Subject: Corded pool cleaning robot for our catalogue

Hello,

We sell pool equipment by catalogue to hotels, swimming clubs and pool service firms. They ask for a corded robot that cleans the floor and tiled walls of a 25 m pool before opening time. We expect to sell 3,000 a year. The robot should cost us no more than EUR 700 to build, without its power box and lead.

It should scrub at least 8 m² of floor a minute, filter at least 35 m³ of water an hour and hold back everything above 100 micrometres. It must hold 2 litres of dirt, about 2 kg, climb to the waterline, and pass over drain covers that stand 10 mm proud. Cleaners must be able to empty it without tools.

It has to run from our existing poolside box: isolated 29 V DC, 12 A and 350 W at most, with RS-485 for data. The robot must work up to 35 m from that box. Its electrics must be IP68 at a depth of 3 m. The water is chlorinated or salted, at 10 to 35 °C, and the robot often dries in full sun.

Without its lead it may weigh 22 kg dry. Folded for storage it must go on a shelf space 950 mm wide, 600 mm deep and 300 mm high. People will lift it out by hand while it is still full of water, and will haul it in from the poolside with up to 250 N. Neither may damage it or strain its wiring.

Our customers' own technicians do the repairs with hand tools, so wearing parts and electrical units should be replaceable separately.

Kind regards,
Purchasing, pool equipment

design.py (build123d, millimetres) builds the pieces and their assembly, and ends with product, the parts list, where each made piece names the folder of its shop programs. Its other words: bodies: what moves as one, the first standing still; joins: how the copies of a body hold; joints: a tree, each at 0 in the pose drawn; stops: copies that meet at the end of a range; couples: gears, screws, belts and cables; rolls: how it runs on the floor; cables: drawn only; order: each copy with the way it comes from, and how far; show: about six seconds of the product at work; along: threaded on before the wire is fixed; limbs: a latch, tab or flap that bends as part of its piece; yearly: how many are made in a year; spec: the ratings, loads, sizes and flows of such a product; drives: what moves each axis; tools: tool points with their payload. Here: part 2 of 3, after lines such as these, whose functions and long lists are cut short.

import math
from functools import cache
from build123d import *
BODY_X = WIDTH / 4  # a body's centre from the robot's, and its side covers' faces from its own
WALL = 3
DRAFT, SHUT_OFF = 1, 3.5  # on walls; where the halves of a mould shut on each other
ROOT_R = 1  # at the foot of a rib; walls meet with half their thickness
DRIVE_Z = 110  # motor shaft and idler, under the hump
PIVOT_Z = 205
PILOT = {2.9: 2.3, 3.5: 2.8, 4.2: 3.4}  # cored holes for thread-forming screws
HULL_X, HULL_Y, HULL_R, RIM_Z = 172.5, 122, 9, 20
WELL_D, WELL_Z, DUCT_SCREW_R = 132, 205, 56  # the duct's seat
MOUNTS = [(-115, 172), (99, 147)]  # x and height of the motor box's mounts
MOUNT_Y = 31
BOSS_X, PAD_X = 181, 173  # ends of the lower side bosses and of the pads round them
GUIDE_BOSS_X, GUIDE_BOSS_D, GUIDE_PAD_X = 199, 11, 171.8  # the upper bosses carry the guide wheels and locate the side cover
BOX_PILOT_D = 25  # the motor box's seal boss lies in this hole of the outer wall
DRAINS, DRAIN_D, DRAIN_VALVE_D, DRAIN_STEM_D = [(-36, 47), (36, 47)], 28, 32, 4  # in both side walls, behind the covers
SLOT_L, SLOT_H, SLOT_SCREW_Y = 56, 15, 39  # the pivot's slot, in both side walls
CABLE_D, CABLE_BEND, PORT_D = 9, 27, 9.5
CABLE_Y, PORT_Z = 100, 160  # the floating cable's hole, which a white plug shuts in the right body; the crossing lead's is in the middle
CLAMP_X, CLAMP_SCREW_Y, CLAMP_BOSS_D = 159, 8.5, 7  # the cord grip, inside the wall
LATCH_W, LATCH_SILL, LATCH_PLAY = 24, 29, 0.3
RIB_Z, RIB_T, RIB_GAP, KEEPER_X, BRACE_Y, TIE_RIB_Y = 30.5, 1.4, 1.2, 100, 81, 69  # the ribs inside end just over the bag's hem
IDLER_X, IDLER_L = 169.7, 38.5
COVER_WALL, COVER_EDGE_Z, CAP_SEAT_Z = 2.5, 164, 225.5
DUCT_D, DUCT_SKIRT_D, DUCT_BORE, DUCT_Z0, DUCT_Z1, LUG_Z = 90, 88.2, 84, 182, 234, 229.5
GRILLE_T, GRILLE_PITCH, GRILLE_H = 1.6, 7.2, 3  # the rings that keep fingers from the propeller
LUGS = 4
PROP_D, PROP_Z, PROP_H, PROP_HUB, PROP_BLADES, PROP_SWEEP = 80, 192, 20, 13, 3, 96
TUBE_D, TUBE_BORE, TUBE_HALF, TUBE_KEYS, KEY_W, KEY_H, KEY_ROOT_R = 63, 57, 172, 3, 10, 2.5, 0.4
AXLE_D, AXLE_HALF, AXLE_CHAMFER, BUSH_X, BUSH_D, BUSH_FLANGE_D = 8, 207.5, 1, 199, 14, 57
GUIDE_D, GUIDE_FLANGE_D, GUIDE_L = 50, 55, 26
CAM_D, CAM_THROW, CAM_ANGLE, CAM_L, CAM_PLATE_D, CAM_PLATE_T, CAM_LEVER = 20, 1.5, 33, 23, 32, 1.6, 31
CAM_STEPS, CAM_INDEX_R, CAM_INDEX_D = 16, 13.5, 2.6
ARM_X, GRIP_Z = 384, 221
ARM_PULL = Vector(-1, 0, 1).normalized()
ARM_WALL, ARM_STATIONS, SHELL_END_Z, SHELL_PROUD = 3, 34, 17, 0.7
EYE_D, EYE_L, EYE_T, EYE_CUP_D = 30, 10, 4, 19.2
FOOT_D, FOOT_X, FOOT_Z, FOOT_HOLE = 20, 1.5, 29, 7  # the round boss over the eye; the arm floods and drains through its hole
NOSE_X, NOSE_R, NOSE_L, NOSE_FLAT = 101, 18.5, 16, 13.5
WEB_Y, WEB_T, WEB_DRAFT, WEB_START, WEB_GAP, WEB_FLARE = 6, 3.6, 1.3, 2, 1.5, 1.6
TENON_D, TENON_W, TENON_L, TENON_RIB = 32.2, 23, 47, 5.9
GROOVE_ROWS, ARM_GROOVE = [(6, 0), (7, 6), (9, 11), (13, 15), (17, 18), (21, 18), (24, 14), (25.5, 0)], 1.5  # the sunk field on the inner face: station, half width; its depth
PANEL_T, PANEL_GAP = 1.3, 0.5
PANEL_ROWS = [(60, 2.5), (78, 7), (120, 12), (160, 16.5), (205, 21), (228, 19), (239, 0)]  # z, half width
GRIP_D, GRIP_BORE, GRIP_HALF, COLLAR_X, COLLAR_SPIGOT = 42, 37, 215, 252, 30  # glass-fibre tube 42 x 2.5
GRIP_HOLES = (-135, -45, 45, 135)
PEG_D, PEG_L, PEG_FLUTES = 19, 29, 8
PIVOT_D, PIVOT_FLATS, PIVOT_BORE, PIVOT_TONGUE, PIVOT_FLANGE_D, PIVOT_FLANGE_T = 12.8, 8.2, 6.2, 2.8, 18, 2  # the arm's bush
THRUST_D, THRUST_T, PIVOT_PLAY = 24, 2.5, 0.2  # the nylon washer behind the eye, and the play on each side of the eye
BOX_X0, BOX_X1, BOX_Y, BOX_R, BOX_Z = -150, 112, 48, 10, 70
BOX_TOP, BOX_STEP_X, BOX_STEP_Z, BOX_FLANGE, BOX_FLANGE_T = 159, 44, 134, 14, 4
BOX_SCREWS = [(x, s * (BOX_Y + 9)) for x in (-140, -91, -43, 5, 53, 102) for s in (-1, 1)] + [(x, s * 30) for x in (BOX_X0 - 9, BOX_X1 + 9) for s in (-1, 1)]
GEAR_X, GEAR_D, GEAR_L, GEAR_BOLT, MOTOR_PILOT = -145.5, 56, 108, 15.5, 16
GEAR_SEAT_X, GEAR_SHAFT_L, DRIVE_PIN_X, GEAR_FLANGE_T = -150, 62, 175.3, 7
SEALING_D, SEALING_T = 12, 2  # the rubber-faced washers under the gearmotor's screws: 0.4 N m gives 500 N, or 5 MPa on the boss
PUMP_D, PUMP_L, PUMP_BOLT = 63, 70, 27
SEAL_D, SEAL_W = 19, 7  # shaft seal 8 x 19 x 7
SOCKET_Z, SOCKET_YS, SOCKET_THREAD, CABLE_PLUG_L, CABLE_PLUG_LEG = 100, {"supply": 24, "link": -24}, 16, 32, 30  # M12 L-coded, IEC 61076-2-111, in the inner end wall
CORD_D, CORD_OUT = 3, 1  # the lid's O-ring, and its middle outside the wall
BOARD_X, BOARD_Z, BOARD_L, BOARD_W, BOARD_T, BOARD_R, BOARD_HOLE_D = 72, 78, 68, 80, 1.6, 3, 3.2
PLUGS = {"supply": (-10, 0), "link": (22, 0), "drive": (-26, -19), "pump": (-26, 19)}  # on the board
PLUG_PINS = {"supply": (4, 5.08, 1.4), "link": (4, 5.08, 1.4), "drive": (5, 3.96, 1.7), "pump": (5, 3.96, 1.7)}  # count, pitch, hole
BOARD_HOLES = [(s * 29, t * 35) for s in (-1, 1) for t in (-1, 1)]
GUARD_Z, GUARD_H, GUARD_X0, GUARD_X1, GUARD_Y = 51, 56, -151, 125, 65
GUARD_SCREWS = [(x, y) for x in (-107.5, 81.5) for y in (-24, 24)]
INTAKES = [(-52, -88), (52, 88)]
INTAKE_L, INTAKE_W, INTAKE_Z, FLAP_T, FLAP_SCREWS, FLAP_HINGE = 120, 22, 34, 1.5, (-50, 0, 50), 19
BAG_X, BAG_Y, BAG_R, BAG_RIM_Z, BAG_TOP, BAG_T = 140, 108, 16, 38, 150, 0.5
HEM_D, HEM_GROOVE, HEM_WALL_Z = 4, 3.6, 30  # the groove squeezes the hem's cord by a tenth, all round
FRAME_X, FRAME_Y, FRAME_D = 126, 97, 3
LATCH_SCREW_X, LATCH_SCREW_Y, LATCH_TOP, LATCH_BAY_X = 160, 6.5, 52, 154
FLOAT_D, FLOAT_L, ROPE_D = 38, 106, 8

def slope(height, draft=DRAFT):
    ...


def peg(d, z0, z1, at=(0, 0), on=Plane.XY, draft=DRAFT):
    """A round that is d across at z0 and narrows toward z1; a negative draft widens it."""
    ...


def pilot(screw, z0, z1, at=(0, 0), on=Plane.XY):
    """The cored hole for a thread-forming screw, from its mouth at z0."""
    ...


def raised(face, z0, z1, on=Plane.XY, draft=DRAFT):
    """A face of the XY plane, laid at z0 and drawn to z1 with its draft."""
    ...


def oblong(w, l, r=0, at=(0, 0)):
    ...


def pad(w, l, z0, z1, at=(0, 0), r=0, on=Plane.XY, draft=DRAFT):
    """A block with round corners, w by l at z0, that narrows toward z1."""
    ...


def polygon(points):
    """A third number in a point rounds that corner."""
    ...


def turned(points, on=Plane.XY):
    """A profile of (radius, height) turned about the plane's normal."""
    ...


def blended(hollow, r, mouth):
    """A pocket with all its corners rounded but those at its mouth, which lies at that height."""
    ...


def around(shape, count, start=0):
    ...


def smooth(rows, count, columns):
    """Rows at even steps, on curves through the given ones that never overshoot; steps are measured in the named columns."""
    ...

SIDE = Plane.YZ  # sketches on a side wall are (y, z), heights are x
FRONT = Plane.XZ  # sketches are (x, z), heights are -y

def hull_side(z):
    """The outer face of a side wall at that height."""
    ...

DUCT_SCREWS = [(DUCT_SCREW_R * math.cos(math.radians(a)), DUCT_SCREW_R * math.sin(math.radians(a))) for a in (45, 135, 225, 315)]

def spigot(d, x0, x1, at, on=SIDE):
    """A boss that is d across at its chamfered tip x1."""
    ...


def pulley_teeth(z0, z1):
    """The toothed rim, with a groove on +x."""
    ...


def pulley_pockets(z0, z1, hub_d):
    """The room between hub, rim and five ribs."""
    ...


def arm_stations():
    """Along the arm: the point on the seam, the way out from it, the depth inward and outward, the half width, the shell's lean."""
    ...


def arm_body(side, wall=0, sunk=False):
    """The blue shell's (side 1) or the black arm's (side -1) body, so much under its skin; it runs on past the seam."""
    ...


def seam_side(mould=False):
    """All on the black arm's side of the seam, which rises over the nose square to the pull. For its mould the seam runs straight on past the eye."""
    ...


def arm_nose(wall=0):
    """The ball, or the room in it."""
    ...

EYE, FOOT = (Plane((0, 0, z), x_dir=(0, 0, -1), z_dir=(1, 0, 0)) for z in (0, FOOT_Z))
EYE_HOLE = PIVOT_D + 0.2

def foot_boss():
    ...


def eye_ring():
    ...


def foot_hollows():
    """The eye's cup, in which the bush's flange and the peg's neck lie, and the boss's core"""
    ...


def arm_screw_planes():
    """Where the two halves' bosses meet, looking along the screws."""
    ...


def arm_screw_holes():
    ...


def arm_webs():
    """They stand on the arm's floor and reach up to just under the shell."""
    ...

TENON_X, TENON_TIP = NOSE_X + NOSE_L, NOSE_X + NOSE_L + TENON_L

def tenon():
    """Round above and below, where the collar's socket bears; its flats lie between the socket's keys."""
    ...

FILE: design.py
def tenon_slots():
    """They open downward, beside the rib that takes the collar's screws; short of the screws it is only a wall thick."""
    low, root, first = GRIP_Z - TENON_D / 2, NOSE_X + NOSE_FLAT, TENON_X + COLLAR_SCREWS[0] - TENON_RIB / 2
    roof = peg(TENON_D - 2 * ARM_WALL, root - 1, TENON_TIP + 1, (0, GRIP_Z), SIDE, 0.55) + pad(200, 40, low - 1, GRIP_Z, (TENON_TIP, 0), draft=0)
    roof &= seam_side().moved(Location(ARM_PULL * -2))
    thick = raised(polygon([(first + 1, low - 2), (root - 1, low + 23), (root - 1, low + 40), (200, low + 40), (200, low - 2)]), -9, 9, FRONT, 0) & pad(400, TENON_RIB, low + TENON_D, low - 2, (root, 0), draft=0.75)
    width = (TENON_W - 3 * ARM_WALL) / 2
    return [(pad(2 * (TENON_TIP - root), width + 0.4, low - 1, low + TENON_D, (TENON_TIP, s * (ARM_WALL + width + 0.4) / 2)) & roof) - thick for s in (-1, 1)]


def pulled(points, apex=None):
    """All that lies, seen along the pull, inside a smooth outline through the points and their mirror images; for draft it narrows toward an apex."""
    points, ends = points + [Vector(p.X, -p.Y, p.Z) for p in points[::-1] if p.Y], []
    for level in (30, 250):
        rays = [apex - p if apex else ARM_PULL for p in points]
        outline = Edge.make_spline([p + ray * ((level - p.dot(ARM_PULL)) / ray.dot(ARM_PULL)) for p, ray in zip(points, rays)], periodic=True, parameters=list(range(len(points) + 1)) if apex else None)
        ends.append(Wire([outline.trim(k / 4, (k + 1) / 4) for k in range(4)]))
    return Solid.make_loft(ends, True) if apex else Solid.extrude(Face(ends[1]), ARM_PULL * -220)


def arm_groove():
    """The sunk field on the inner face."""
    floor = [seam - out * inward for seam, out, inward, *_ in arm_stations()]
    points = [floor[int(k)] + (floor[int(k) + 1] - floor[int(k)]) * (k % 1) + Vector(0, half, 0) for k, half in GROOVE_ROWS]
    return (pulled(points, floor[GROOVE_ROWS[3][0] + 2] + ARM_PULL * 400) & seam_side(True)) - arm_body(-1, 0.3, True)


@cache
def arm_room(wall=ARM_WALL):
    return arm_body(-1, wall, True) + arm_nose(wall)


@cache
def arm_moulding():
    with BuildPart() as arm:
        add(arm_body(-1) - arm_groove())
        add([arm_nose(), foot_boss(), tenon()])
        add(seam_side(True), mode=Mode.INTERSECT)
        add(arm_room(), mode=Mode.SUBTRACT)
        outside = seam_side(True) - arm_room(ARM_WALL / 2)
        add([web - outside for web in arm_webs()])
        add([pad(2 * WEB_Y + 1, 10.8, 0, -75, on=p, draft=-0.6) - outside for p in arm_screw_planes()])  # the screws' bosses tie the webs together
        add(eye_ring())
        add(tenon_slots() + foot_hollows(), mode=Mode.SUBTRACT)
        add(arm_screw_holes(), mode=Mode.SUBTRACT)
    return arm.part


COLLAR_SCREWS, TENON_PILOT_L = (25, 40), 13  # the screws stand so far along the tenon


@cache
def make_handle_arm():
    with BuildPart() as arm:
        add(arm_moulding())
        add([peg(EYE_HOLE, 0, -EYE_T - 2, on=EYE, draft=0), peg(FOOT_HOLE, FOOT_X, -EYE_L, on=FOOT, draft=0)], mode=Mode.SUBTRACT)
        add([peg(PILOT[2.9], GRIP_Z - TENON_D / 2, GRIP_Z - TENON_D / 2 + TENON_PILOT_L, (TENON_X + x, 0), draft=0) for x in COLLAR_SCREWS], mode=Mode.SUBTRACT)
    return arm.part


def panel_window(gap=0):
    """The teardrop on the arm's outer face, drawn along the pull."""
    rows = smooth([(z + gap * (1 if k == 0 else -1 if k > 4 else 0), max(half - gap, 0)) for k, (z, half) in enumerate(PANEL_ROWS)], 18, (0, 1))
    outer = [s[0] + s[1] * s[3] for s in arm_stations() if s[0].Z < GRIP_Z + 14 and s[0].X < -20 or s[0].Z < GRIP_Z - 20]
    face_x = lambda z: min(outer, key=lambda p: abs(p.Z - z)).X if z > outer[-1].Z else next(a.X + (b.X - a.X) * (z - a.Z) / (b.Z - a.Z) for a, b in zip(outer, outer[1:]) if z <= b.Z)
    return pulled([Vector(face_x(z), half if k < len(rows) - 1 else 0, z) for k, (z, half) in enumerate(rows)])


@cache
def make_arm_shell():
    with BuildPart() as shell:
        add(arm_body(1))
        add(arm_body(1, ARM_WALL), mode=Mode.SUBTRACT)
        add(seam_side(), mode=Mode.SUBTRACT)
        add(panel_window() - arm_body(1, PANEL_T) - seam_side(), mode=Mode.SUBTRACT)
        add([(peg(7, 0, 30, on=p, draft=-0.6) - pilot(3.5, 0, 30, on=p)) & arm_body(1, ARM_WALL - 0.6) for p in arm_screw_planes()])
    return shell.part


@cache
def make_arm_panel():
    with BuildPart() as panel:
        add(arm_body(1) & panel_window(PANEL_GAP))
        add(arm_body(1, PANEL_T - 0.04), mode=Mode.SUBTRACT)
        add(seam_side(), mode=Mode.SUBTRACT)
    return panel.part


COLLAR_RING = ARM_X - TENON_X - COLLAR_X  # heights from the tenon's root
COLLAR_SHOULDER = COLLAR_RING + COLLAR_X - GRIP_HALF
COLLAR_END = COLLAR_SHOULDER + COLLAR_SPIGOT
COLLAR_WEB, COLLAR_SEAT, COLLAR_HOLE = 3, 19.2, 3.2  # the socket's floor; the flat under the screws' heads


def collar_socket(out=0):
    """The room for the tenon, which stops on its floor; two keys hold it upright"""
    bore = peg(TENON_D + 0.2 + 2 * out + 2 * slope(15, 0.55), -15, TENON_L + out, draft=0.55)
    if out:
        return bore
    bore = bore.fillet(ROOT_R, bore.edges().sort_by(Axis.Z)[-1:])
    keys = [polygon([(s * 18, 1), (s * (TENON_W / 2 + 1.2), 1), (s * (TENON_W / 2 + 0.42), 4), (s * TENON_W / 2, TENON_L), (s * 18, TENON_L)]) for s in (-1, 1)]
    return bore.cut(*[raised(key, -20, 20, SIDE, 0) & pad(3, 60, TENON_L, 0, (x, 0), draft=0.55) for key in keys for x in (-4, 4)])


def collar_room():
    return blended(peg(GRIP_BORE - 6, COLLAR_END, TENON_L + COLLAR_WEB, draft=0.6), WALL / 2, COLLAR_END)


@cache
def collar_moulding():
    """Its z runs into the tube and its x points up."""
    end, spigot = COLLAR_END, GRIP_BORE / 2 - 0.05
    with BuildPart() as collar:
        add(turned([(0, -14), (19, -14), (19.6, COLLAR_RING, ROOT_R), (22.5, COLLAR_RING), (22.45, COLLAR_RING + 3), (19, COLLAR_RING + 3), (18.6, COLLAR_SHOULDER), (spigot, COLLAR_SHOULDER), (spigot - 0.3, end - 1), (spigot - 1, end), (0, end)]))
        ribs = [pad(8, 2.6, COLLAR_RING + 1, COLLAR_SHOULDER, (17.5, 0), draft=0.6).rotate(Axis.Z, s * a) for a in (50, 90, 150) for s in (-1, 1)]
        add(ribs)
        add(peg(41.6, COLLAR_RING + 1, COLLAR_SHOULDER, draft=0.6) & pad(30, 19, COLLAR_RING + 1, COLLAR_SHOULDER, (15, 0), draft=0.6))
        add(pad(6, 9, COLLAR_RING + 1, COLLAR_SHOULDER, (3 - COLLAR_SEAT, 0), draft=0.55))
        add([collar_room(), collar_socket()], mode=Mode.SUBTRACT)
        add(Solid.make_sphere(NOSE_R + 0.2, Plane((0, 0, -NOSE_L))), mode=Mode.SUBTRACT)
        add(raised(polygon([(-24, -12), (10, 0.5), (24, 4), (24, -20), (-24, -20)]), -25, 25, FRONT, 0), mode=Mode.SUBTRACT)  # the arm's shell comes up to this mitre
        add(peg(8, TENON_L - 1, TENON_L + COLLAR_WEB + 1, (-9, 0), draft=0), mode=Mode.SUBTRACT)  # it floods and drains
    return collar.part


def make_collar():
    with BuildPart() as collar:
        add(collar_moulding())
        add([peg(COLLAR_HOLE, -25, -8, (0, z), SIDE, 0) for z in COLLAR_SCREWS], mode=Mode.SUBTRACT)
    return collar.part


GRIP_VENT_D, GRIP_VENT_ANGLE, GRIP_DRAIN_D = 3, 20, 6  # the vents stand in pairs, so far to each side of the top


def make_handle_tube():
    with BuildPart() as tube:
        with BuildSketch(SIDE):
            Circle(GRIP_D / 2)
            Circle(GRIP_BORE / 2, mode=Mode.SUBTRACT)
        extrude(amount=GRIP_HALF, both=True)
        add([peg(GRIP_VENT_D, 0, GRIP_D, (x, 0), draft=0).rotate(Axis.X, s * GRIP_VENT_ANGLE) for x in GRIP_HOLES for s in (-1, 1)], mode=Mode.SUBTRACT)
        add([peg(GRIP_DRAIN_D, 0, -GRIP_D, (x, 0), draft=0) for x in GRIP_HOLES], mode=Mode.SUBTRACT)
    return tube.part


HANDLE_FLOAT_D, HANDLE_FLOAT_HALF = 36, GRIP_HALF - COLLAR_SPIGOT - 0.5


def make_handle_float():
    with BuildPart() as rod:
        with BuildSketch(SIDE):
            Circle(HANDLE_FLOAT_D / 2)
        extrude(amount=HANDLE_FLOAT_HALF, both=True)
    return rod.part


PEG_NECK, INSERT_BORE, INSERT_D, INSERT_L = 6, 6, 7, 10


def make_pivot_peg():
    with BuildPart() as knob:
        add(turned([(0, 0), (6.9, 0), (7.1, PEG_NECK), (7.9, PEG_NECK), (7.6, PEG_L - 1), (6.8, PEG_L), (0, PEG_L)]))
        add(around(peg(5, PEG_NECK, PEG_L - 1, (PEG_D / 2 - 2.5, 0), draft=0.6), PEG_FLUTES))
        add(peg(INSERT_D, 0, INSERT_L, draft=0), mode=Mode.SUBTRACT)  # it is moulded over a knurled brass M6 insert
        add(peg(INSERT_BORE, INSERT_L, PEG_L - 3, draft=0.55), mode=Mode.SUBTRACT)
    return knob.part


PIVOT_L = EYE_T + THRUST_T + 2 * PIVOT_PLAY


def make_pivot_bush():
    """The peg clamps its shoulder onto the slot's lip and leaves the eye free. Its tongue slides in the slot, so the swinging handle can't turn the peg."""
    shoulder = PIVOT_FLANGE_T + PIVOT_L
    with BuildPart() as bush:
        add(peg(PIVOT_D, PIVOT_FLANGE_T, shoulder, draft=0.5))
        add(peg(PIVOT_D - 0.4, shoulder, shoulder + PIVOT_TONGUE, draft=5) & pad(PIVOT_D + 2, PIVOT_FLATS, shoulder, shoulder + PIVOT_TONGUE, draft=0.5))
        add(peg(PIVOT_FLANGE_D, 0, PIVOT_FLANGE_T, draft=1))
        add(peg(PIVOT_BORE, shoulder + PIVOT_TONGUE, 0, draft=-0.55), mode=Mode.SUBTRACT)
    return bush.part


SLOT_WALL_X = hull_side(PIVOT_Z) - WALL
SLOT_LIP_X = ARM_X - BODY_X - THRUST_T - PIVOT_PLAY
SLOT_PLATE, SLOT_STEP, SLOT_CAP_T, SLOT_BOSS = 4, 0.4, 6, 11
BOLT_SQUARE, BOLT_NECK, BOLT_HEAD_D, BOLT_HEAD_H = 6, 3, 14.2, 3.6  # ISO 8678, M6
SLOT_SCREWS = [(s * SLOT_SCREW_Y, 0) for s in (-1, 1)]


def slot_outline(rim):
    with BuildSketch() as outline:
        SlotOverall(SLOT_L + 6, SLOT_H + 2 * rim)
        SlotCenterToCenter(2 * SLOT_SCREW_Y, 10)
    return outline.face()


@cache
def make_slot_insert():
    """Its lip stands out through the hull's wall along z; the bolt's square neck slides in the slot's narrow back, the bush in its wide front."""
    lip, wall_face = SLOT_LIP_X - SLOT_WALL_X, Plane.XY.rotated((-DRAFT, 0, 0))
    with BuildPart() as insert:
        add(raised(slot_outline(1), -SLOT_PLATE, 1))
        split(bisect_by=wall_face, keep=Keep.BOTTOM)
        add(pad(SLOT_L, SLOT_H, -1, lip, r=SLOT_H / 2 - 0.2))
        add(pad(SLOT_L - 12, BOLT_SQUARE + 0.4, -SLOT_PLATE, lip, r=0.5, draft=-0.6), mode=Mode.SUBTRACT)
        add(pad(SLOT_L - 6, PIVOT_FLATS + 0.2, SLOT_STEP, lip, r=4, draft=-0.6), mode=Mode.SUBTRACT)
        add([peg(3.3, -SLOT_PLATE, 1, at, draft=0) for at in SLOT_SCREWS], mode=Mode.SUBTRACT)
    return insert.part


def slot_cap_hollows():
    return [pad(SLOT_L - 1, BOLT_HEAD_D + 0.6, 0, -BOLT_HEAD_H - 0.4, r=BOLT_HEAD_D / 2), *[pilot(2.9, 0, 1.5 - SLOT_BOSS, at) for at in SLOT_SCREWS]]


@cache
def make_slot_cap():
    """It shuts the slot against the pump's suction and keeps the bolt's neck in it"""
    with BuildPart() as cap:
        add(raised(slot_outline(1.7), 0, -WALL))
        add(pad(SLOT_L + 3, SLOT_H + 3, -1, -SLOT_CAP_T, r=SLOT_H / 2 + 1))
        add([peg(7, 0, -SLOT_BOSS, at) for at in SLOT_SCREWS])
        add(slot_cap_hollows(), mode=Mode.SUBTRACT)
    return cap.part


CLAMP_W, CLAMP_T, CLAMP_HOLE = 7.6, 7, 3.9


def clamp_hollows():
    """The groove, whose two teeth bite 0.6 into the jacket on each side of the hull's web, and the holes of the two screws."""
    r, bite = CABLE_D / 2, CABLE_D / 2 - 0.6
    teeth = [point for x in (-2.2, 2.2) for point in ((r, x - 1.2), (bite, x - 0.3), (bite, x + 0.3), (r, x + 1.2))]
    groove = turned([(0, -CLAMP_W), (r, -CLAMP_W), *teeth, (r, CLAMP_W), (0, CLAMP_W)], Plane((0, 0, 0), x_dir=(0, 0, -1), z_dir=(1, 0, 0)))
    return [groove, *[peg(CLAMP_HOLE, 0, CLAMP_T, (0, s * CLAMP_SCREW_Y), draft=0.55) for s in (-1, 1)]]


@cache
def make_cable_clamp():
    """The bar of the cord grip. The cable runs along x, and z = 0 lies on the hull's bosses"""
    with BuildPart() as clamp:
        add(pad(CLAMP_W, 2 * CLAMP_SCREW_Y + CLAMP_W, 0, CLAMP_T, r=2))
        add(clamp_hollows(), mode=Mode.SUBTRACT)
    return clamp.part


FLOAT_BORE = [(CABLE_D / 2 - 0.3, 0), (CABLE_D / 2 + 0.3, FLOAT_L / 2)]


def make_cable_float():
    half, r = FLOAT_L / 2, FLOAT_D / 2
    with BuildPart() as bead:
        with BuildSketch(FRONT):
            with BuildLine():
                Polyline((FLOAT_BORE[1][0] + 3, half), FLOAT_BORE[1], FLOAT_BORE[0], (FLOAT_BORE[1][0], -half), (FLOAT_BORE[1][0] + 3, -half))
                for s in (-1, 1):
                    ThreePointArc((FLOAT_BORE[1][0] + 3, s * half), (r - 3.5, s * (half - 8)), (r - 0.8, s * (half - 18)))
                ThreePointArc((r - 0.8, 18 - half), (r, 0), (r - 0.8, half - 18))
            make_face()
        revolve(axis=Axis.Z)
        add([pad(9, 14, s * (r - 2), s * (r + 1), (0, z), 1, SIDE, -3) for z in (-24, 24) for s in (-1, 1)], mode=Mode.SUBTRACT)
    return bead.part


# Running gear under the side covers

def make_roller_tube():
    with BuildPart() as tube:
        with BuildSketch() as section:
            Circle(TUBE_D / 2)
            Circle(TUBE_BORE / 2, mode=Mode.SUBTRACT)
            with PolarLocations(TUBE_BORE / 2, TUBE_KEYS):
                Rectangle(2 * KEY_H, KEY_W)
            fillet([v for v in section.vertices() if abs(Vector(v).length - TUBE_BORE / 2) < 0.01], KEY_ROOT_R)
        extrude(amount=TUBE_HALF, both=True)
    return tube.part


def make_axle():
    with BuildPart() as axle:
        Cylinder(AXLE_D / 2, 2 * AXLE_HALF)
        chamfer(axle.edges().filter_by(GeomType.CIRCLE), AXLE_CHAMFER)
    return axle.part


def make_idler_pin():
    with BuildPart() as pin:
        Cylinder(AXLE_D / 2, IDLER_L, align=(Align.CENTER, Align.CENTER, Align.MIN))
        chamfer(pin.edges().filter_by(GeomType.CIRCLE), AXLE_CHAMFER)
    return pin.part


# Trim. The floats leave the robot heavy in water, even before its climbing rings have soaked, with rollers, bumper and handle flooded and its buoyancy above its weight; jets and suction press it onto a wall with about 23 N
CORE_D, CORE_BORE, CORE_HALF = 30, AXLE_D - 0.4, TUBE_HALF - 1
TRIM_HALF, TRIM_Y, TRIM_Z, TRIM_WALL_Z, TRIM_TOP = KEEPER_X - 3, 66, 153, 183, 202
TRIM_SECTION = [(TRIM_Y, TRIM_Z), *[(HULL_Y - WALL - slope(z - RIM_Z), z) for z in (TRIM_Z, TRIM_WALL_Z)], (TRIM_Y, TRIM_TOP)]


def make_roller_float():
    with BuildPart() as core:
        with BuildSketch():
            Circle(CORE_D / 2)
            Circle(CORE_BORE / 2, mode=Mode.SUBTRACT)
        extrude(amount=CORE_HALF, both=True)
    return core.part


def make_trim_float():
    """It lies on the hull's end wall, between two keepers and under the roof."""
    with BuildPart() as block:
        with BuildSketch(SIDE):
            Polygon(*TRIM_SECTION, align=None)
        extrude(amount=TRIM_HALF, both=True)
    return block.part


def make_bush():
    """Its wide flange keeps the belt on the pulley."""
    end = BODY_X - WALL - BUSH_X - 0.5
    with BuildPart() as bush:
        add(turned([(AXLE_D / 2 + 1.1, 0), (BUSH_FLANGE_D / 2 - 3, 0), (BUSH_FLANGE_D / 2, 0.6), (BUSH_FLANGE_D / 2, 2), (BUSH_D / 2 + 0.04, 2), (BUSH_D / 2 + 0.04, end - 0.6), (BUSH_D / 2 - 0.4, end), (AXLE_D / 2 + 0.12, end), (AXLE_D / 2 + 0.12, 1)]))
    return bush.part


PULLEY_X, PULLEY_FLANGE_D, PULLEY_FLANGE_T, PIN_D, PIN_L = PAD_X + 0.3, 52, 2.5, 4, 20
PULLEY_TOP = BUSH_X - 0.3 - PULLEY_X


def pin_slot():
    return pad(PIN_L + 0.6, PIN_D + 0.25, 0, DRIVE_PIN_X - PULLEY_X + PIN_D / 2 + 0.1, r=1, draft=0.5).rotate(Axis.Z, 12)


@cache
def make_belt_pulley():
    """On the motor's side a cross pin drives it, and its slot shuts the pin in; on the other side it idles."""
    with BuildPart() as pulley:
        add(peg(PULLEY_FLANGE_D, 0, PULLEY_FLANGE_T, draft=3))
        add(pulley_teeth(PULLEY_FLANGE_T, PULLEY_TOP))
        add([p - pad(PIN_L + 5, PIN_D + 5, 0, 6.6, r=2).rotate(Axis.Z, 12) for p in pulley_pockets(3, PULLEY_TOP, 14)], mode=Mode.SUBTRACT)
        add(pin_slot(), mode=Mode.SUBTRACT)
        add(turned([(0, 0), (4.6, 0), (AXLE_D / 2 + 0.1, 0.6), (AXLE_D / 2 + 0.1, 9), (AXLE_D / 2 + 0.26, PULLEY_TOP), (0, PULLEY_TOP)]), mode=Mode.SUBTRACT)
    return pulley.part


def make_guide_wheel():
    bore, rim = CAM_D / 2 + 0.15, GUIDE_D / 2
    with BuildPart() as wheel:
        add(turned([(bore, 0.8), (bore + 0.8, 0), (GUIDE_FLANGE_D / 2, 0), (GUIDE_FLANGE_D / 2 - 0.1, 2.4), (rim + 0.1, 2.4, 0.4), (rim - 0.15, GUIDE_L - 1), (rim - 1, GUIDE_L), (bore + 0.27, GUIDE_L)]))
        ring = peg(GUIDE_D - 5, GUIDE_L, 2.6, draft=0.6) - peg(CAM_D + 5.6, GUIDE_L, 2.6, draft=-0.6)
        add([blended(pocket, ROOT_R, GUIDE_L) for pocket in ring.cut(*around(pad(14, 1.8, 2, GUIDE_L + 1, ((CAM_D + GUIDE_D) / 4, 0), draft=0.6), 6)).solids()], mode=Mode.SUBTRACT)
    return wheel.part


@cache
def make_tensioner():
    """It turns on the hull's boss. With the cover slack, its lever is pushed round from above, and a pin on the hull takes one of its holes."""
    bore = GUIDE_BOSS_D / 2 + slope(GUIDE_BOSS_X - GUIDE_PAD_X, 0.55) + 0.05
    with BuildPart() as cam:
        with BuildSketch():
            Circle(CAM_PLATE_D / 2)
            with Locations((CAM_LEVER / 2, 0)):
                SlotOverall(CAM_LEVER, 10)
            with PolarLocations(CAM_INDEX_R, CAM_STEPS):
                Circle(CAM_INDEX_D / 2, mode=Mode.SUBTRACT)
        extrude(amount=CAM_PLATE_T)
        add(spigot(CAM_D - 2 * slope(CAM_L - CAM_PLATE_T, 0.55), CAM_PLATE_T, CAM_L, (CAM_THROW, 0), Plane.XY))
        add(turned([(0, 0), (bore + 0.6, 0), (bore, 0.6), (bore - slope(CAM_L, 0.55), CAM_L), (0, CAM_L)]), mode=Mode.SUBTRACT)
    return cam.part


# Pump

def duct_detents():
    """Two ridges that the cap's lugs spring over, 0.4 deep, before they meet the stops."""
    return around(peg(2.4, LUG_Z + 0.5, CAP_SEAT_Z, (44.6, 0.2), draft=0.6), 2)


def duct_lug_pins():
    """The room under each bayonet lug, which is reached through the flange; a ramp leads the cap in and springs the cover down."""
    low = WELL_Z - ROOT_R - 0.5
    reach = pad(9.6, 23, low, LUG_Z + 1, (DUCT_D / 2, 0), draft=SHUT_OFF) - peg(DUCT_SKIRT_D, low, LUG_Z + 1, draft=-0.6)
    ramp = raised(polygon([(-12, low), (12, low), (12, LUG_Z), (-3, LUG_Z), (-10, LUG_Z + 0.9), (-12, LUG_Z + 0.9)]), 0, DUCT_D, SIDE, 0)
    return [pin.cut(*duct_detents()) for pin in around(reach & ramp, LUGS)]

@cache
def make_duct():
    r, bore, flange = DUCT_D / 2, DUCT_BORE / 2, WELL_Z + 2.5
    with BuildPart() as duct:
        add(turned([(bore, DUCT_Z0), (DUCT_SKIRT_D / 2 - 0.2, DUCT_Z0), (DUCT_SKIRT_D / 2, WELL_Z, ROOT_R), (WELL_D / 2 - 3, WELL_Z), (WELL_D / 2 - 3, flange), (r, flange, WALL / 2), (r - 0.3, DUCT_Z1), (bore + 0.45, DUCT_Z1)]))
        # the grille under the propeller: five rings, the smallest round the shaft, on six spokes
        add([turned([(a, DUCT_Z0), (a + GRILLE_T, DUCT_Z0), (a + GRILLE_T - 0.05, DUCT_Z0 + GRILLE_H), (a + 0.05, DUCT_Z0 + GRILLE_H)]) for a in (bore - k * GRILLE_PITCH for k in range(1, 6))])
        add(around(pad(36.4, 1.8, DUCT_Z0, DUCT_Z0 + GRILLE_H, (24.8, 0)), 6))
        ring = turned([(r - 2, LUG_Z), (r + 2.6, LUG_Z), (r + 2.5, LUG_Z + 2), (r + 1.6, LUG_Z + 3), (r - 2, LUG_Z + 3)])
        add([ring & lug for lug in around(pad(20, 17, LUG_Z, LUG_Z + 3, (r, 0), draft=0), LUGS)])
        add(around(pad(4.4, 3.8, flange - 1, LUG_Z + 3, (r - 0.5, 11.5), draft=0.6), LUGS))  # the cap turns against these stops
        add(duct_detents())
        add(duct_lug_pins(), mode=Mode.SUBTRACT)
        add([peg(3.9, WELL_Z, flange, at, draft=0) for at in DUCT_SCREWS], mode=Mode.SUBTRACT)
    return duct.part


PROP_PITCH, PROP_ROOT_T, PROP_TIP_T, PROP_EDGE_T = 36, 3.6, 2, 0.8
BLADE_R0, BLADE_R1 = PROP_HUB / 2 - 2, PROP_D / 2 + 3  # a blade runs from inside the hub to past its outline
SHAFT_TIP_D, SHAFT_FLAT, SHAFT_TOP = 6, 2, PROP_Z + PROP_H - 3


def blade_sheet(section, start, end):
    """A section carried along a blade's middle face, a helicoid, between two angles; it changes with its share of the way."""
    sections = []
    for k in range(9):
        angle = start + k * (end - start) / 8
        z = PROP_Z + PROP_H / 2 + PROP_PITCH * (angle - PROP_SWEEP / 2) / 360
        sections.append(Wire.make_polygon([(r, y, z + up) for r, y, up in section(k / 8)]).rotate(Axis.Z, -angle))
    return Solid.make_loft(sections)


def blade_section(share):
    """A blade is thickest in the middle of its root, and thins toward its tip and both edges."""
    root, tip = (PROP_EDGE_T / 2 + 2 * share * (1 - share) * (t - PROP_EDGE_T) for t in (PROP_ROOT_T, PROP_TIP_T))
    return [(BLADE_R0, 0, -root), (BLADE_R1, 0, -tip), (BLADE_R1, 0, tip), (BLADE_R0, 0, root)]


def under_section(share):
    """The room below a blade's middle face; its underside is spread outward and past both ends."""
    deep = PROP_H + 2
    spread = slope(deep, SHUT_OFF)
    lean = spread * (1 - 2 * share)
    return [(BLADE_R0, lean, -deep), (BLADE_R1 + spread, lean, -deep), (BLADE_R1, 0, 0), (BLADE_R0, 0, 0)]


def under_blades():
    return around(blade_sheet(under_section, -4, PROP_SWEEP), PROP_BLADES)


@cache
def make_propeller():
    with BuildPart() as prop:
        with BuildSketch(Plane.XY.offset(PROP_Z - 5)) as plan:
            Circle(PROP_D / 2)
            Polygon((0, 0), (60, 0), (60, -60), (60 * math.cos(math.radians(PROP_SWEEP)), -60 * math.sin(math.radians(PROP_SWEEP))), align=None, mode=Mode.INTERSECT)
            fillet([v for v in plan.vertices() if math.hypot(v.X, v.Y) > 30], 10)
        extrude(amount=PROP_H + 10, dir=(0, 0, 1))
        add(blade_sheet(blade_section, -4, PROP_SWEEP + 4), mode=Mode.INTERSECT)
        # the hub narrows upward over each blade and downward under it
        hub = peg(PROP_HUB, PROP_Z, PROP_Z + PROP_H, draft=0.6).cut(*[room - peg(PROP_HUB - 0.5, PROP_Z + PROP_H, PROP_Z, draft=0.6) for room in under_blades()])
        add(around(prop.part, PROP_BLADES)[1:] + [hub])
        add(peg(SHAFT_TIP_D + 0.36, PROP_Z, SHAFT_TOP + 0.3, draft=0.55) - pad(4, 8, SHAFT_TOP + 1, PROP_Z, (SHAFT_FLAT + 2.02, 0), draft=0.55), mode=Mode.SUBTRACT)
        add(peg(3.4, SHAFT_TOP, PROP_Z + PROP_H, draft=0), mode=Mode.SUBTRACT)
    return prop.part


# Sealed motor box

BOX_X = (BOX_X0 + BOX_X1) / 2
BOX_ROOF = BOX_TOP - WALL
BOX_LID_Z = BOX_Z - 4.2
GEAR_SCREWS = [(s * GEAR_BOLT, DRIVE_Z + t * GEAR_BOLT) for s in (-1, 1) for t in (-1, 1)]
PUMP_SCREWS = [(s * PUMP_BOLT, t * PUMP_BOLT) for s in (-1, 1) for t in (-1, 1)]
SEAL_SEAT = 2 * SEAL_W + 1


def box_plan(out):
    """The outline so far outside the box's wall."""
    return oblong(BOX_X1 - BOX_X0 + 2 * out, 2 * (BOX_Y + out), BOX_R + out, (BOX_X, 0))


def box_body(wall=0):
    step = pad(200, 200, BOX_STEP_Z - wall, BOX_TOP + 1, (BOX_STEP_X - wall + 100, 0), draft=-2)
    step = step if wall else blended(step, WALL / 2, BOX_TOP + 1)
    return raised(box_plan(-wall), BOX_Z, BOX_TOP - wall) - step


@cache
def box_room():
    with BuildPart() as room:
        add(blended(box_body(WALL), WALL / 2, BOX_Z))
        # two ribs, each with two upright lands for the gearhead and a drafted relief above each land
        low, high = DRIVE_Z - GEAR_BOLT, DRIVE_Z + GEAR_BOLT
        lands = [(GEAR_X, low - 4), (GEAR_X, low + 4), (GEAR_X - 0.22, low + 4.2), (GEAR_X, high - 4), (GEAR_X, high + 4), (GEAR_X - 0.22, high + 4.2), (GEAR_X + 0.1, BOX_TOP)]
        rib = polygon([(BOX_X0, low - 8), *lands, (BOX_X0, BOX_TOP)])
        add([raised(rib, s * GEAR_BOLT - 5, s * GEAR_BOLT + 5, FRONT, 0) for s in (-1, 1)], mode=Mode.SUBTRACT)
        # two ribs over the gearhead's square flange take its torque, so that the screws only seal and hold it on
        add([pad(2 * (GEAR_X + GEAR_FLANGE_T - BOX_X0), 3.6, DRIVE_Z + GEAR_D / 2 + 0.05, BOX_TOP, (BOX_X0, s * (GEAR_BOLT + 4.5)), draft=-0.55) for s in (-1, 1)], mode=Mode.SUBTRACT)
    return room.part


def box_core_holes():
    """The blind holes that open downward."""
    return [pilot(3.5, BOX_Z, BOX_Z + 13, at) for at in BOX_SCREWS] + [pilot(3.5, BOX_ROOF, BOX_ROOF + 11.5, at) for at in PUMP_SCREWS]


@cache
def make_motor_box():
    seal_x = GEAR_X - WALL - 1
    with BuildPart() as box:
        add(box_body())
        add(raised(box_plan(BOX_FLANGE), BOX_Z, BOX_Z + BOX_FLANGE_T))
        fillet(box.edges(Select.NEW).filter_by_position(Axis.Z, BOX_Z + 1, BOX_TOP), WALL / 2)
        add([peg(7.5, BOX_Z + 1, BOX_Z + 15, at) for at in BOX_SCREWS])
        add([pad(2, 9, BOX_Z + 1, BOX_Z + 13, (x, y - math.copysign(6, y))) for x, y in BOX_SCREWS if abs(y) > BOX_Y])
        add([peg(7.5, BOX_TOP - 1, BOX_ROOF + 13.5, at) for at in PUMP_SCREWS])
        add([peg(10, z, z - 15, (x, s * MOUNT_Y), draft=-1) for x, z in MOUNTS for s in (-1, 1)])
        add(peg(SEAL_D + 6, BOX_TOP + SEAL_SEAT, BOX_TOP - 1, draft=-1))
        fillet(box.edges(Select.NEW), WALL / 2)
        # the seal boss ends in a pilot, which puts the shaft in line with its bush
        r, tip, drive = BOX_PILOT_D / 2, 0.5 - PAD_X, Plane((0, 0, DRIVE_Z), z_dir=(1, 0, 0))
        add(turned([(0, GEAR_X), (r + 0.6, GEAR_X), (r + 0.3, tip + 6), (r - 0.15, tip + 5.6), (r - 0.16, tip + 0.8), (r - 0.9, tip), (0, tip)], drive))
        fillet(box.edges(Select.NEW), WALL / 2)
        add([peg(SEALING_D + 2, GEAR_SEAT_X, GEAR_X, at, SIDE, -1) for at in GEAR_SCREWS])
        add(box_room(), mode=Mode.SUBTRACT)
        add(box_core_holes(), mode=Mode.SUBTRACT)
        add([pilot(4.2, z, z - 12, (x, s * MOUNT_Y)) for x, z in MOUNTS for s in (-1, 1)], mode=Mode.SUBTRACT)
        seat = [(0, -6), (MOTOR_PILOT / 2, -6), (MOTOR_PILOT / 2, 0), (SEAL_D / 2 - 0.13, 0), (SEAL_D / 2, SEAL_SEAT - 1), (SEAL_D / 2 + 0.4, SEAL_SEAT), (0, SEAL_SEAT)]
        add([turned(seat, Plane.XY.offset(BOX_TOP)), turned(seat, Plane((seal_x, 0, DRIVE_Z), z_dir=(-1, 0, 0)))], mode=Mode.SUBTRACT)
        add([peg(4.4, GEAR_SEAT_X, GEAR_X + 1, at, SIDE, 0) for at in GEAR_SCREWS], mode=Mode.SUBTRACT)
        add(peg(SEAL_D + 0.8, seal_x - SEAL_SEAT, -PAD_X, (0, DRIVE_Z), SIDE, -1), mode=Mode.SUBTRACT)
        add([peg(SOCKET_THREAD + 0.2, BOX_X1 - 6, BOX_X1, (y, SOCKET_Z), SIDE, 0) for y in SOCKET_YS.values()], mode=Mode.SUBTRACT)
    return box.part


BOARD_POSTS = [(BOARD_X + x, y) for x, y in BOARD_HOLES]
GROOVE_W, GROOVE_DEPTH = 4, 2.35
GUARD_T = 2


@cache
def make_box_lid():
    with BuildPart() as lid:
        add(raised(box_plan(BOX_FLANGE), BOX_Z, BOX_LID_Z))
        add(raised(box_plan(CORD_OUT + GROOVE_W / 2), BOX_Z, BOX_Z - GROOVE_DEPTH, draft=0) - raised(box_plan(CORD_OUT - GROOVE_W / 2), BOX_Z, BOX_Z - GROOVE_DEPTH, draft=0), mode=Mode.SUBTRACT)
        add(raised(box_plan(-WALL - 0.3), BOX_Z, BOX_Z + 3, draft=3) - raised(box_plan(-WALL - 2.5), BOX_Z, BOX_Z + 3, draft=-3))  # centres it in the box
        add([peg(7, BOX_Z, BOARD_Z, at) for at in BOARD_POSTS])
        add([pad(BOX_X1 - BOX_X0, 2.2, BOX_LID_Z, BOX_LID_Z - 6, (BOX_X, y)) for y in (-40, 0, 40)])
        add([pad(2.2, 82, BOX_LID_Z, BOX_LID_Z - 6, (BOX_X + x, 0)) for x in (-120, -60, 0, 60, 120)])
        add([peg(8, BOX_LID_Z, GUARD_Z + GUARD_T, at) for at in GUARD_SCREWS])
        add([pilot(3.5, GUARD_Z + GUARD_T, BOX_LID_Z, at) for at in GUARD_SCREWS], mode=Mode.SUBTRACT)
        add([pilot(2.9, BOARD_Z, BOX_Z - 1, at) for at in BOARD_POSTS], mode=Mode.SUBTRACT)
        add([peg(3.9, BOX_LID_Z, BOX_Z, at, draft=0) for at in BOX_SCREWS], mode=Mode.SUBTRACT)
    return lid.part


def make_board():
    with BuildPart() as board:
        with BuildSketch():
            RectangleRounded(BOARD_L, BOARD_W, BOARD_R)
            with Locations(*BOARD_HOLES):
                Circle(BOARD_HOLE_D / 2, mode=Mode.SUBTRACT)
            for name, (count, pitch, hole) in PLUG_PINS.items():
                with Locations(PLUGS[name]), GridLocations(0, pitch, 1, count):
                    Circle(hole / 2, mode=Mode.SUBTRACT)
        extrude(amount=BOARD_T)
    return board.part


GUARD_X, GUARD_LEAN, GUARD_CELL = (GUARD_X0 + GUARD_X1) / 2, 1.5, 27


def guard_channel(wall=0):
    """An open-ended channel that widens upward, or the room in it."""
    y, floor, top = GUARD_Y - wall, GUARD_Z + wall, GUARD_Z + GUARD_H + wall
    lean, corner = slope(top - floor - 3, GUARD_LEAN), 3 - 0.6 * wall
    section = polygon([(corner - y, floor), (y - corner, floor), (y, floor + corner), (y + lean, top), (-y - lean, top), (-y, floor + corner)])
    return raised(section, GUARD_X0 - 5, GUARD_X1 + 5, SIDE, 0)


def guard_length():
    return pad(GUARD_X1 - GUARD_X0, 3 * GUARD_Y, GUARD_Z + GUARD_H, GUARD_Z - 1, (GUARD_X, 0), draft=SHUT_OFF)


@cache
def make_guard():
    columns = [GUARD_X + (k - 4.5) * GUARD_CELL for k in range(10)]
    with BuildPart() as guard:
        add(guard_channel() & guard_length())
        add(guard_channel(GUARD_T), mode=Mode.SUBTRACT)
        add([pad(GUARD_CELL - 7, 8, GUARD_Z, GUARD_Z + GUARD_T, (x, y), draft=0) for x in columns for y in range(-48, 49, 12) if (x, y) not in GUARD_SCREWS], mode=Mode.SUBTRACT)
        add([pad(GUARD_CELL - 7, 10, -80, 80, (x, GUARD_Z + z), on=FRONT, draft=0) for x in columns for z in (15, 30, 45)], mode=Mode.SUBTRACT)
        add([peg(3.9, GUARD_Z, GUARD_Z + GUARD_T, at, draft=0) for at in GUARD_SCREWS], mode=Mode.SUBTRACT)
    return guard.part


# Bottom lid and filter

LID_Z = RIM_Z - WALL
FRAME_FEET = [(s * FRAME_X, t * FRAME_Y) for s in (-1, 1) for t in (-1, 1)]
LATCH_SCREWS = [(s * LATCH_SCREW_X, t * LATCH_SCREW_Y) for s in (-1, 1) for t in (-1, 1)]
FLAP_BOSSES = [(x + along, y - math.copysign(FLAP_HINGE, y)) for x, y in INTAKES for along in FLAP_SCREWS]


def intake_mouths():
    return [pad(INTAKE_L + 1, INTAKE_W + 1, LID_Z, INTAKE_Z, at, 3, draft=2) for at in INTAKES]


def latch_flanks(wall=0):
    """The width of a bay, which narrows upward; with wall, that of its skin."""
    return pad(4 * HULL_X, LATCH_W + 5.6 + 2 * wall, LID_Z, LATCH_TOP + wall, draft=SHUT_OFF)


def latch_bays():
    """Each latch hangs in a bay that is open only to the pool, below and toward the hull's window."""
    return [pad(40, 2 * LATCH_W, LID_Z, LATCH_TOP, (s * (LATCH_BAY_X + 20), 0)) & latch_flanks() for s in (-1, 1)]


def latch_housings():
    """The skin round the bays; it runs 0.2 clear of the hull's wall."""
    inner, outer = LATCH_BAY_X - 2.4, HULL_X - WALL - 0.2
    return [pad(outer - inner, 2 * LATCH_W, RIM_Z, LATCH_TOP + 2.4, (s * (inner + outer) / 2, 0)) & latch_flanks(2.4) for s in (-1, 1)]


def latch_pilots():
    return [pilot(2.9, LATCH_TOP, LATCH_TOP + 8, at) for at in LATCH_SCREWS]


def rim(w, l, top, r, wall=2.4):
    return pad(w, l, RIM_Z, top, r=r) - pad(w - 2 * wall, l - 2 * wall, RIM_Z, top, r=r - wall, draft=-1)


@cache
def make_bottom_lid():
    with BuildPart() as lid:
        add(pad(2 * HULL_X, 2 * HULL_Y, RIM_Z, LID_Z, r=HULL_R, draft=10))
        add(rim(2 * (HULL_X - WALL - 0.4), 2 * (HULL_Y - WALL - 0.4), RIM_Z + 6, HULL_R - WALL))
        add(rim(2 * BAG_X, 2 * BAG_Y, BAG_RIM_Z, BAG_R))
        add(rim(2 * (BAG_X + HEM_GROOVE + 2.4), 2 * (BAG_Y + HEM_GROOVE + 2.4), HEM_WALL_Z, BAG_R + HEM_GROOVE + 2.4))
        add([pad(INTAKE_L + 5.5, INTAKE_W + 5.5, RIM_Z, INTAKE_Z, at, 5, draft=1.5) for at in INTAKES])
        add([pad(2 * BAG_X - 4, 2, RIM_Z, RIM_Z + 8, (0, y)) for y in (-45, 0, 45)] + [pad(2, 91, RIM_Z, RIM_Z + 8, (x, 0)) for x in (-90, -30, 30, 90)])
        add([peg(6.5, RIM_Z, INTAKE_Z, at) for at in FLAP_BOSSES])
        add([pad(FLAP_SCREWS[-1] - FLAP_SCREWS[0], 2, RIM_Z, INTAKE_Z, at) for at in FLAP_BOSSES[1::3]])
        add([peg(8, RIM_Z, BAG_RIM_Z, at) for at in FRAME_FEET])
        add(latch_housings() + [peg(6.5, LATCH_TOP, LATCH_TOP + 10, at) for at in LATCH_SCREWS])
        floors = lid.faces().filter_by(Plane.XY).filter_by_position(Axis.Z, RIM_Z - 0.01, RIM_Z + 0.01)
        fillet([edge for floor in floors if floor.bounding_box().max.X < HULL_X - 1 for edge in floor.edges()], ROOT_R)
        add(intake_mouths(), mode=Mode.SUBTRACT)
        add([pilot(2.9, INTAKE_Z, RIM_Z + 1, at) for at in FLAP_BOSSES], mode=Mode.SUBTRACT)
        add([peg(FRAME_D + 0.2, BAG_RIM_Z, RIM_Z + 2, at, draft=0) for at in FRAME_FEET], mode=Mode.SUBTRACT)
        add(latch_bays() + latch_pilots(), mode=Mode.SUBTRACT)
    return lid.part


LATCH_TAB_Z, LATCH_T, LATCH_FOOT_T, LATCH_BARB = 12, 2.4, 3, 1.6
LATCH_FOOT_Z = LATCH_TOP - LATCH_FOOT_T
LATCH_FACE_X = hull_side(LATCH_SILL) - WALL - 0.02


@cache
def make_latch():
    """A leaf that hangs from its foot: a finger pushes the tab in, and the barb leaves the hull's window."""
    face, tip, heel = LATCH_FACE_X, LATCH_FACE_X + LATCH_BARB, LATCH_BAY_X + 1.5
    with BuildPart() as latch:
        with BuildSketch(FRONT):
            Polygon((heel, LATCH_FOOT_Z), (face - LATCH_T - 1.8, LATCH_FOOT_Z), (face - LATCH_T - 0.6, LATCH_FOOT_Z - 1.2), (face - LATCH_T - 0.2, LATCH_TAB_Z), (face - 0.2, LATCH_TAB_Z), (face, LATCH_SILL),
                    (tip, LATCH_SILL), (tip - 0.1, LATCH_SILL + 1), (face - 0.15, LATCH_SILL + 6), (face - 0.5, LATCH_TOP), (heel + 0.1, LATCH_TOP), align=None)
        extrude(amount=LATCH_W, both=True)
        add(pad(60, LATCH_W, LATCH_FOOT_Z, LATCH_TOP, (face, 0), draft=0.6) + pad(60, LATCH_W, LATCH_FOOT_Z, LATCH_TAB_Z, (face, 0), draft=SHUT_OFF), mode=Mode.INTERSECT)
        add([peg(3.3, LATCH_FOOT_Z, LATCH_TOP, at, draft=0) for at in LATCH_SCREWS[2:]], mode=Mode.SUBTRACT)
    return latch.part


FLAP_L, FLAP_W, FLAP_R, FLAP_EDGE, FLAP_HOLE = 130, 40, 4, 5.5, 3.4
STRIP_L, STRIP_W, STRIP_R, STRIP_T = 114, 9, 2, 1


def make_flap():
    """Its screws lie on x; it covers the intake toward +y."""
    with BuildPart() as flap:
        with BuildSketch():
            with Locations((0, FLAP_W / 2 - FLAP_EDGE)):
                RectangleRounded(FLAP_L, FLAP_W, FLAP_R)
            with Locations(*[(x, 0) for x in FLAP_SCREWS]):
                Circle(FLAP_HOLE / 2, mode=Mode.SUBTRACT)
        extrude(amount=FLAP_T)
    return flap.part


def make_flap_strip():
    with BuildPart() as strip:
        with BuildSketch():
            RectangleRounded(STRIP_L, STRIP_W, STRIP_R)
            with Locations(*[(x, 0) for x in FLAP_SCREWS]):
                Circle(FLAP_HOLE / 2, mode=Mode.SUBTRACT)
        extrude(amount=STRIP_T)
    return strip.part


FRAME_H, FRAME_BEND = BAG_TOP - BAG_T - FRAME_D / 2 - RIM_Z - 2, 15


def make_bag_frame():
    with BuildPart() as frame:
        with BuildLine(FRONT) as hoop:
            FilletPolyline((-FRAME_X, 0), (-FRAME_X, FRAME_H), (FRAME_X, FRAME_H), (FRAME_X, 0), radius=FRAME_BEND)
        with BuildSketch(Plane((-FRAME_X, 0, 0))):
            Circle(FRAME_D / 2)
        sweep(path=hoop.line)
    return frame.part


# The bag is sewn from two panels of 70 micrometre polyester, its cord rolled into the hem; the seams' allowances are left out
BAG_Z, BAG_SADDLE_Z, BAG_FOLD_R = RIM_Z + 1, GUARD_Z - 4, 5
BAG_SADDLE_Y, BAG_MOUTH_Y = GUARD_Y + 4, GUARD_Y + 8  # the saddle passes under the motor guard: its half width below and above


def bag_plan(out=0):
    return oblong(2 * (BAG_X + out), 2 * (BAG_Y + out), BAG_R + out)


def bag_section(under=0):
    """All that lies below the top of the bag's two pockets and saddle, or so far under it."""
    with BuildSketch() as section:
        half = [(BAG_SADDLE_Y + under, BAG_SADDLE_Z - under), (BAG_MOUTH_Y + under, BAG_TOP - under), (HULL_Y, BAG_TOP - under), (HULL_Y, 0)]
        Polygon(*half[::-1], *[(-y, z) for y, z in half], align=None)
        fillet([v for v in section.vertices() if abs(v.X) < BAG_MOUTH_Y - 2], BAG_FOLD_R + under)
        fillet([v for v in section.vertices() if abs(v.X) < BAG_Y and v.Y > BAG_TOP - 1], BAG_FOLD_R + BAG_T - under)
    return raised(section.face(), -HULL_X, HULL_X, SIDE, 0)


def make_filter_bag():
    """The panel that runs all round."""
    with BuildPart() as bag:
        add(raised(bag_plan(BAG_T) - bag_plan(), BAG_Z, BAG_TOP + 1, draft=0))
        add(bag_section(), mode=Mode.INTERSECT)
    return bag.part


def make_bag_top():
    with BuildPart() as top:
        add(bag_section() - bag_section(BAG_T))
        add(raised(bag_plan(), BAG_Z, BAG_TOP + 1, draft=0), mode=Mode.INTERSECT)
    return top.part


# Bought units

def loop_of(face, z, cord):
    """A round cord laid along a face's outline."""
    path = face.outer_wire().moved(Location((0, 0, z)))
    with BuildPart() as ring:
        with BuildSketch(Plane(path @ 0, z_dir=path % 0)):
            Circle(cord / 2)
        sweep(path=path)
    return ring.part


def make_lid_ring():
    return loop_of(box_plan(CORD_OUT), BOX_Z - GROOVE_DEPTH / 2, CORD_D)


HEM_Z = RIM_Z + 4


def make_hem_cord():
    return loop_of(bag_plan((BAG_T + HEM_GROOVE) / 2 + 0.05), HEM_Z, HEM_D)


GEAR_LEAD, PUMP_LEAD = (-33, 0, 10 - GEAR_L), (-4, 37, -48)  # where the leads leave, on each motor


def make_gearmotor():
    """Its flange lies on z = 0 and its shaft points to +z."""
    with BuildPart() as motor:
        add(pad(GEAR_D, GEAR_D, 0, -GEAR_FLANGE_T, r=6, draft=0))
        add(turned([(0, 2.5), (MOTOR_PILOT / 2 - 0.5, 2.5), (MOTOR_PILOT / 2 - 0.05, 2), (MOTOR_PILOT / 2 - 0.05, 0), (26, 0), (26, -46), (GEAR_D / 2, -46), (GEAR_D / 2, 3 - GEAR_L), (GEAR_D / 2 - 3, -GEAR_L), (0, -GEAR_L)]))
        add(pad(12, 10, GEAR_LEAD[2], GEAR_LEAD[2] + 12, (GEAR_LEAD[0] + 2, 0), 2, draft=0))
        add([peg(4, 0, -10, (y, z - DRIVE_Z), draft=0) for y, z in GEAR_SCREWS] + [peg(AXLE_D + 0.1, 3, -20, draft=0)], mode=Mode.SUBTRACT)
    return motor.part


def make_gearmotor_shaft():
    with BuildPart() as shaft:
        add(turned([(0, -20), (AXLE_D / 2, -20), (AXLE_D / 2, GEAR_SHAFT_L - 1.5), (AXLE_D / 2 - 0.7, GEAR_SHAFT_L), (0, GEAR_SHAFT_L)]))
        add(peg(PIN_D + 0.05, -5, 5, (0, DRIVE_PIN_X + GEAR_X), SIDE, 0), mode=Mode.SUBTRACT)
    return shaft.part


PUMP_EAR_T = 6


def make_pump_motor():
    with BuildPart() as motor:
        add(turned([(0, 2.5), (MOTOR_PILOT / 2 - 0.5, 2.5), (MOTOR_PILOT / 2 - 0.05, 2), (MOTOR_PILOT / 2 - 0.05, 0), (34, 0), (34, -PUMP_EAR_T), (PUMP_D / 2, -PUMP_EAR_T), (PUMP_D / 2, 4 - PUMP_L), (PUMP_D / 2 - 4, -PUMP_L), (12, -PUMP_L), (11, -PUMP_L - 7), (0, -PUMP_L - 7)]))
        add(around(pad(2 * math.hypot(PUMP_BOLT, PUMP_BOLT) + 10, 10, 0, -PUMP_EAR_T, r=4.9, draft=0), 4, 45)[:2])
        add(pad(14, 12, PUMP_LEAD[2] - 5, PUMP_LEAD[2] + 5, (PUMP_LEAD[0] + 7, PUMP_LEAD[1] - 2), 2, draft=0))
        add([peg(4, 0, -PUMP_EAR_T, at, draft=0) for at in PUMP_SCREWS] + [peg(AXLE_D + 0.1, 3, -20, draft=0)], mode=Mode.SUBTRACT)
    return motor.part


def make_pump_shaft():
    shoulder, top = PROP_Z - BOX_ROOF, SHAFT_TOP - BOX_ROOF
    with BuildPart() as shaft:
        add(turned([(0, -20), (AXLE_D / 2, -20), (AXLE_D / 2, shoulder - 1), (AXLE_D / 2 - 0.3, shoulder), (SHAFT_TIP_D / 2, shoulder), (SHAFT_TIP_D / 2, top - 0.4), (SHAFT_TIP_D / 2 - 0.4, top), (0, top)]))
        add(pad(4, 8, shoulder, top, (SHAFT_FLAT + 2, 0), draft=0), mode=Mode.SUBTRACT)
        add(peg(3, top, top - 10, draft=0), mode=Mode.SUBTRACT)
    return shaft.part


def make_shaft_seal():
    """Its open side, with the spring, faces the water at +z."""
    r, out = AXLE_D / 2, SEAL_D / 2
    with BuildPart() as seal:
        add(turned([(out - 0.4, 0), (out, 0.7), (out, SEAL_W), (out - 1.4, SEAL_W), (out - 1.4, 2), (r + 2, 2), (r + 1.8, 3.4), (r + 2.5, 4.6), (r + 2.1, 6.6), (r + 1.5, 6.6), (r, 5), (r + 1.2, 2), (r, 0.6), (r + 1.4, 0)]))
    return seal.part


def hexagon(flats, z0, z1):
    return raised(polygon([(flats / math.sqrt(3) * math.cos(k * math.pi / 3), flats / math.sqrt(3) * math.sin(k * math.pi / 3)) for k in range(6)]), z0, z1, draft=0)


SOCKET_H, SOCKET_TAIL, SOCKET_HEX, SUPPLY_LEAN = 13, 10, 4, 15


def make_socket():
    """It is sealed to the wall by an O-ring under its hexagon, and its four leads are potted in its tail."""
    with BuildPart() as socket:
        add([peg(SOCKET_THREAD, 0, -SOCKET_TAIL, draft=0), hexagon(19, 0, SOCKET_HEX), peg(12, SOCKET_HEX, SOCKET_H, draft=0)])
        add([peg(9, SOCKET_HEX + 1, SOCKET_H, draft=0)], mode=Mode.SUBTRACT)
    return socket.part


def make_cable_plug():
    """An angled plug with a knurled cap, in its socket's frame; the cable leaves along x."""
    with BuildPart() as plug:
        add([peg(16, SOCKET_HEX + 1.5, SOCKET_H + 5, draft=0), peg(14, SOCKET_H + 5, CABLE_PLUG_L, draft=0), Solid.make_sphere(7.5, Plane((0, 0, CABLE_PLUG_L)))])
        add(peg(13.6, 0, CABLE_PLUG_LEG, (0, CABLE_PLUG_L), SIDE, 2))
        add([peg(12, 0, SOCKET_H, draft=0), peg(CABLE_D, CABLE_PLUG_LEG - 10, CABLE_PLUG_LEG, (0, CABLE_PLUG_L), SIDE, 0)], mode=Mode.SUBTRACT)
        add(peg(8.8, SOCKET_HEX + 2, SOCKET_H, draft=0))
    return plug.part


def make_blanking_plug():
    with BuildPart() as plug:
        add([peg(16, 0, -9, draft=0), peg(20, 0, 1, draft=0), hexagon(19, 1, 5.5)])
    return plug.part


def make_hole_plug():
    r = PORT_D / 2
    with BuildPart() as plug:
        add(turned([(0, 1.6), (r - 1, 1.3), (r + 1.2, 0.5), (r + 1.2, 0), (r, 0), (r, -WALL), (r + 0.3, -WALL - 0.3), (r - 0.6, -WALL - 3), (r - 1.2, -WALL - 3), (r - 1.2, 0), (0, 0)]))
    return plug.part


def make_drain_valve():
    """Suction holds its umbrella on the hull's wall; the water inside lifts it when the robot is raised."""
    r, stem = DRAIN_VALVE_D / 2, DRAIN_STEM_D / 2
    with BuildPart() as valve:
        add(turned([(0, 2.2), (5, 2.1), (r, 0.5), (r, 0), (r - 1.5, 0), (5, 0.9), (stem + 1.5, 0.9), (stem + 1.5, 0), (stem, 0), (stem, -WALL), (stem + 0.6, -WALL), (stem + 0.6, -WALL - 0.8), (1, -WALL - 4), (0, -WALL - 4)]))
    return valve.part


POWER_PLUG, MOTOR_PLUG = (8.6, 22.3, 12, 23), (8.5, 19.8, 9.4, 17)  # across, along, the header's height, the plug's


def make_header(size):
    across, along, high, _ = size
    with BuildPart() as header:
        add(pad(across, along, 0, high, draft=0))
        add([pad(across - 2, along - 2, 3, high, draft=0), pad(2, 4, 3, high, (across / 2 - 1, 0), draft=0)], mode=Mode.SUBTRACT)
    return header.part


def make_plug(size):
    across, along, high, top = size
    with BuildPart() as plug:
        add([pad(across - 2.1, along - 2.1, 3, high, draft=0), pad(2, 3.8, 3, high, (across / 2 - 1, 0), draft=0), pad(across, along - 1.5, high, top, r=1, draft=0)])
    return plug.part


EYE_RING_R, EYE_WIRE, EYE_RING_Z = 10, 4, 14


def make_rope_eye():
    with BuildPart() as eye:
        add([peg(5, 0, -13, draft=0), peg(11, 0, 4, draft=20)])
        add(Solid.make_torus(EYE_RING_R, EYE_WIRE / 2, Plane((0, 0, EYE_RING_Z), x_dir=(0, 0, 1), z_dir=(0, 1, 0))))
    return eye.part


def make_rope_knot():
    """A hitch round the eye's ring at the origin, three turns and the tail."""
    r = ROPE_D / 2
    with BuildPart() as knot:
        add(Solid.make_torus(EYE_WIRE / 2 + r + 0.3, r, Plane((0, 0, 0), z_dir=(1, 0, 0))))
        add([Solid.make_torus(size, r, Plane((0, -y, -z), z_dir=(lean, -1, -0.5))) for size, y, z, lean in ((6.5, 12.5, 4, 0.2), (8, 19, 7.5, -0.25), (6.8, 25.5, 11, 0.2))])
        add(peg(ROPE_D + 1, 7, 34, on=Plane((0, 0, 1), z_dir=(0, -1, -0.48)), draft=0))
        add(peg(ROPE_D, 0, 28, on=Plane((0, -27, -11), z_dir=(0, -0.6, -1)), draft=0))
    return knot.part


def socket_seat(name):
    """On the box's drafted end wall, turned so that the plug's cable points toward its hole."""
    y = SOCKET_YS[name]
    way = (0, -y, PORT_Z - SOCKET_Z - slope(CABLE_PLUG_L)) if name == "link" else (0, slope(1, SUPPLY_LEAN), 1)
    return Location((BOX_X1 - slope(SOCKET_Z - BOX_Z), y, SOCKET_Z), (0, -DRAFT, 0)) * Plane((0, 0, 0), x_dir=way, z_dir=(1, 0, 0)).location
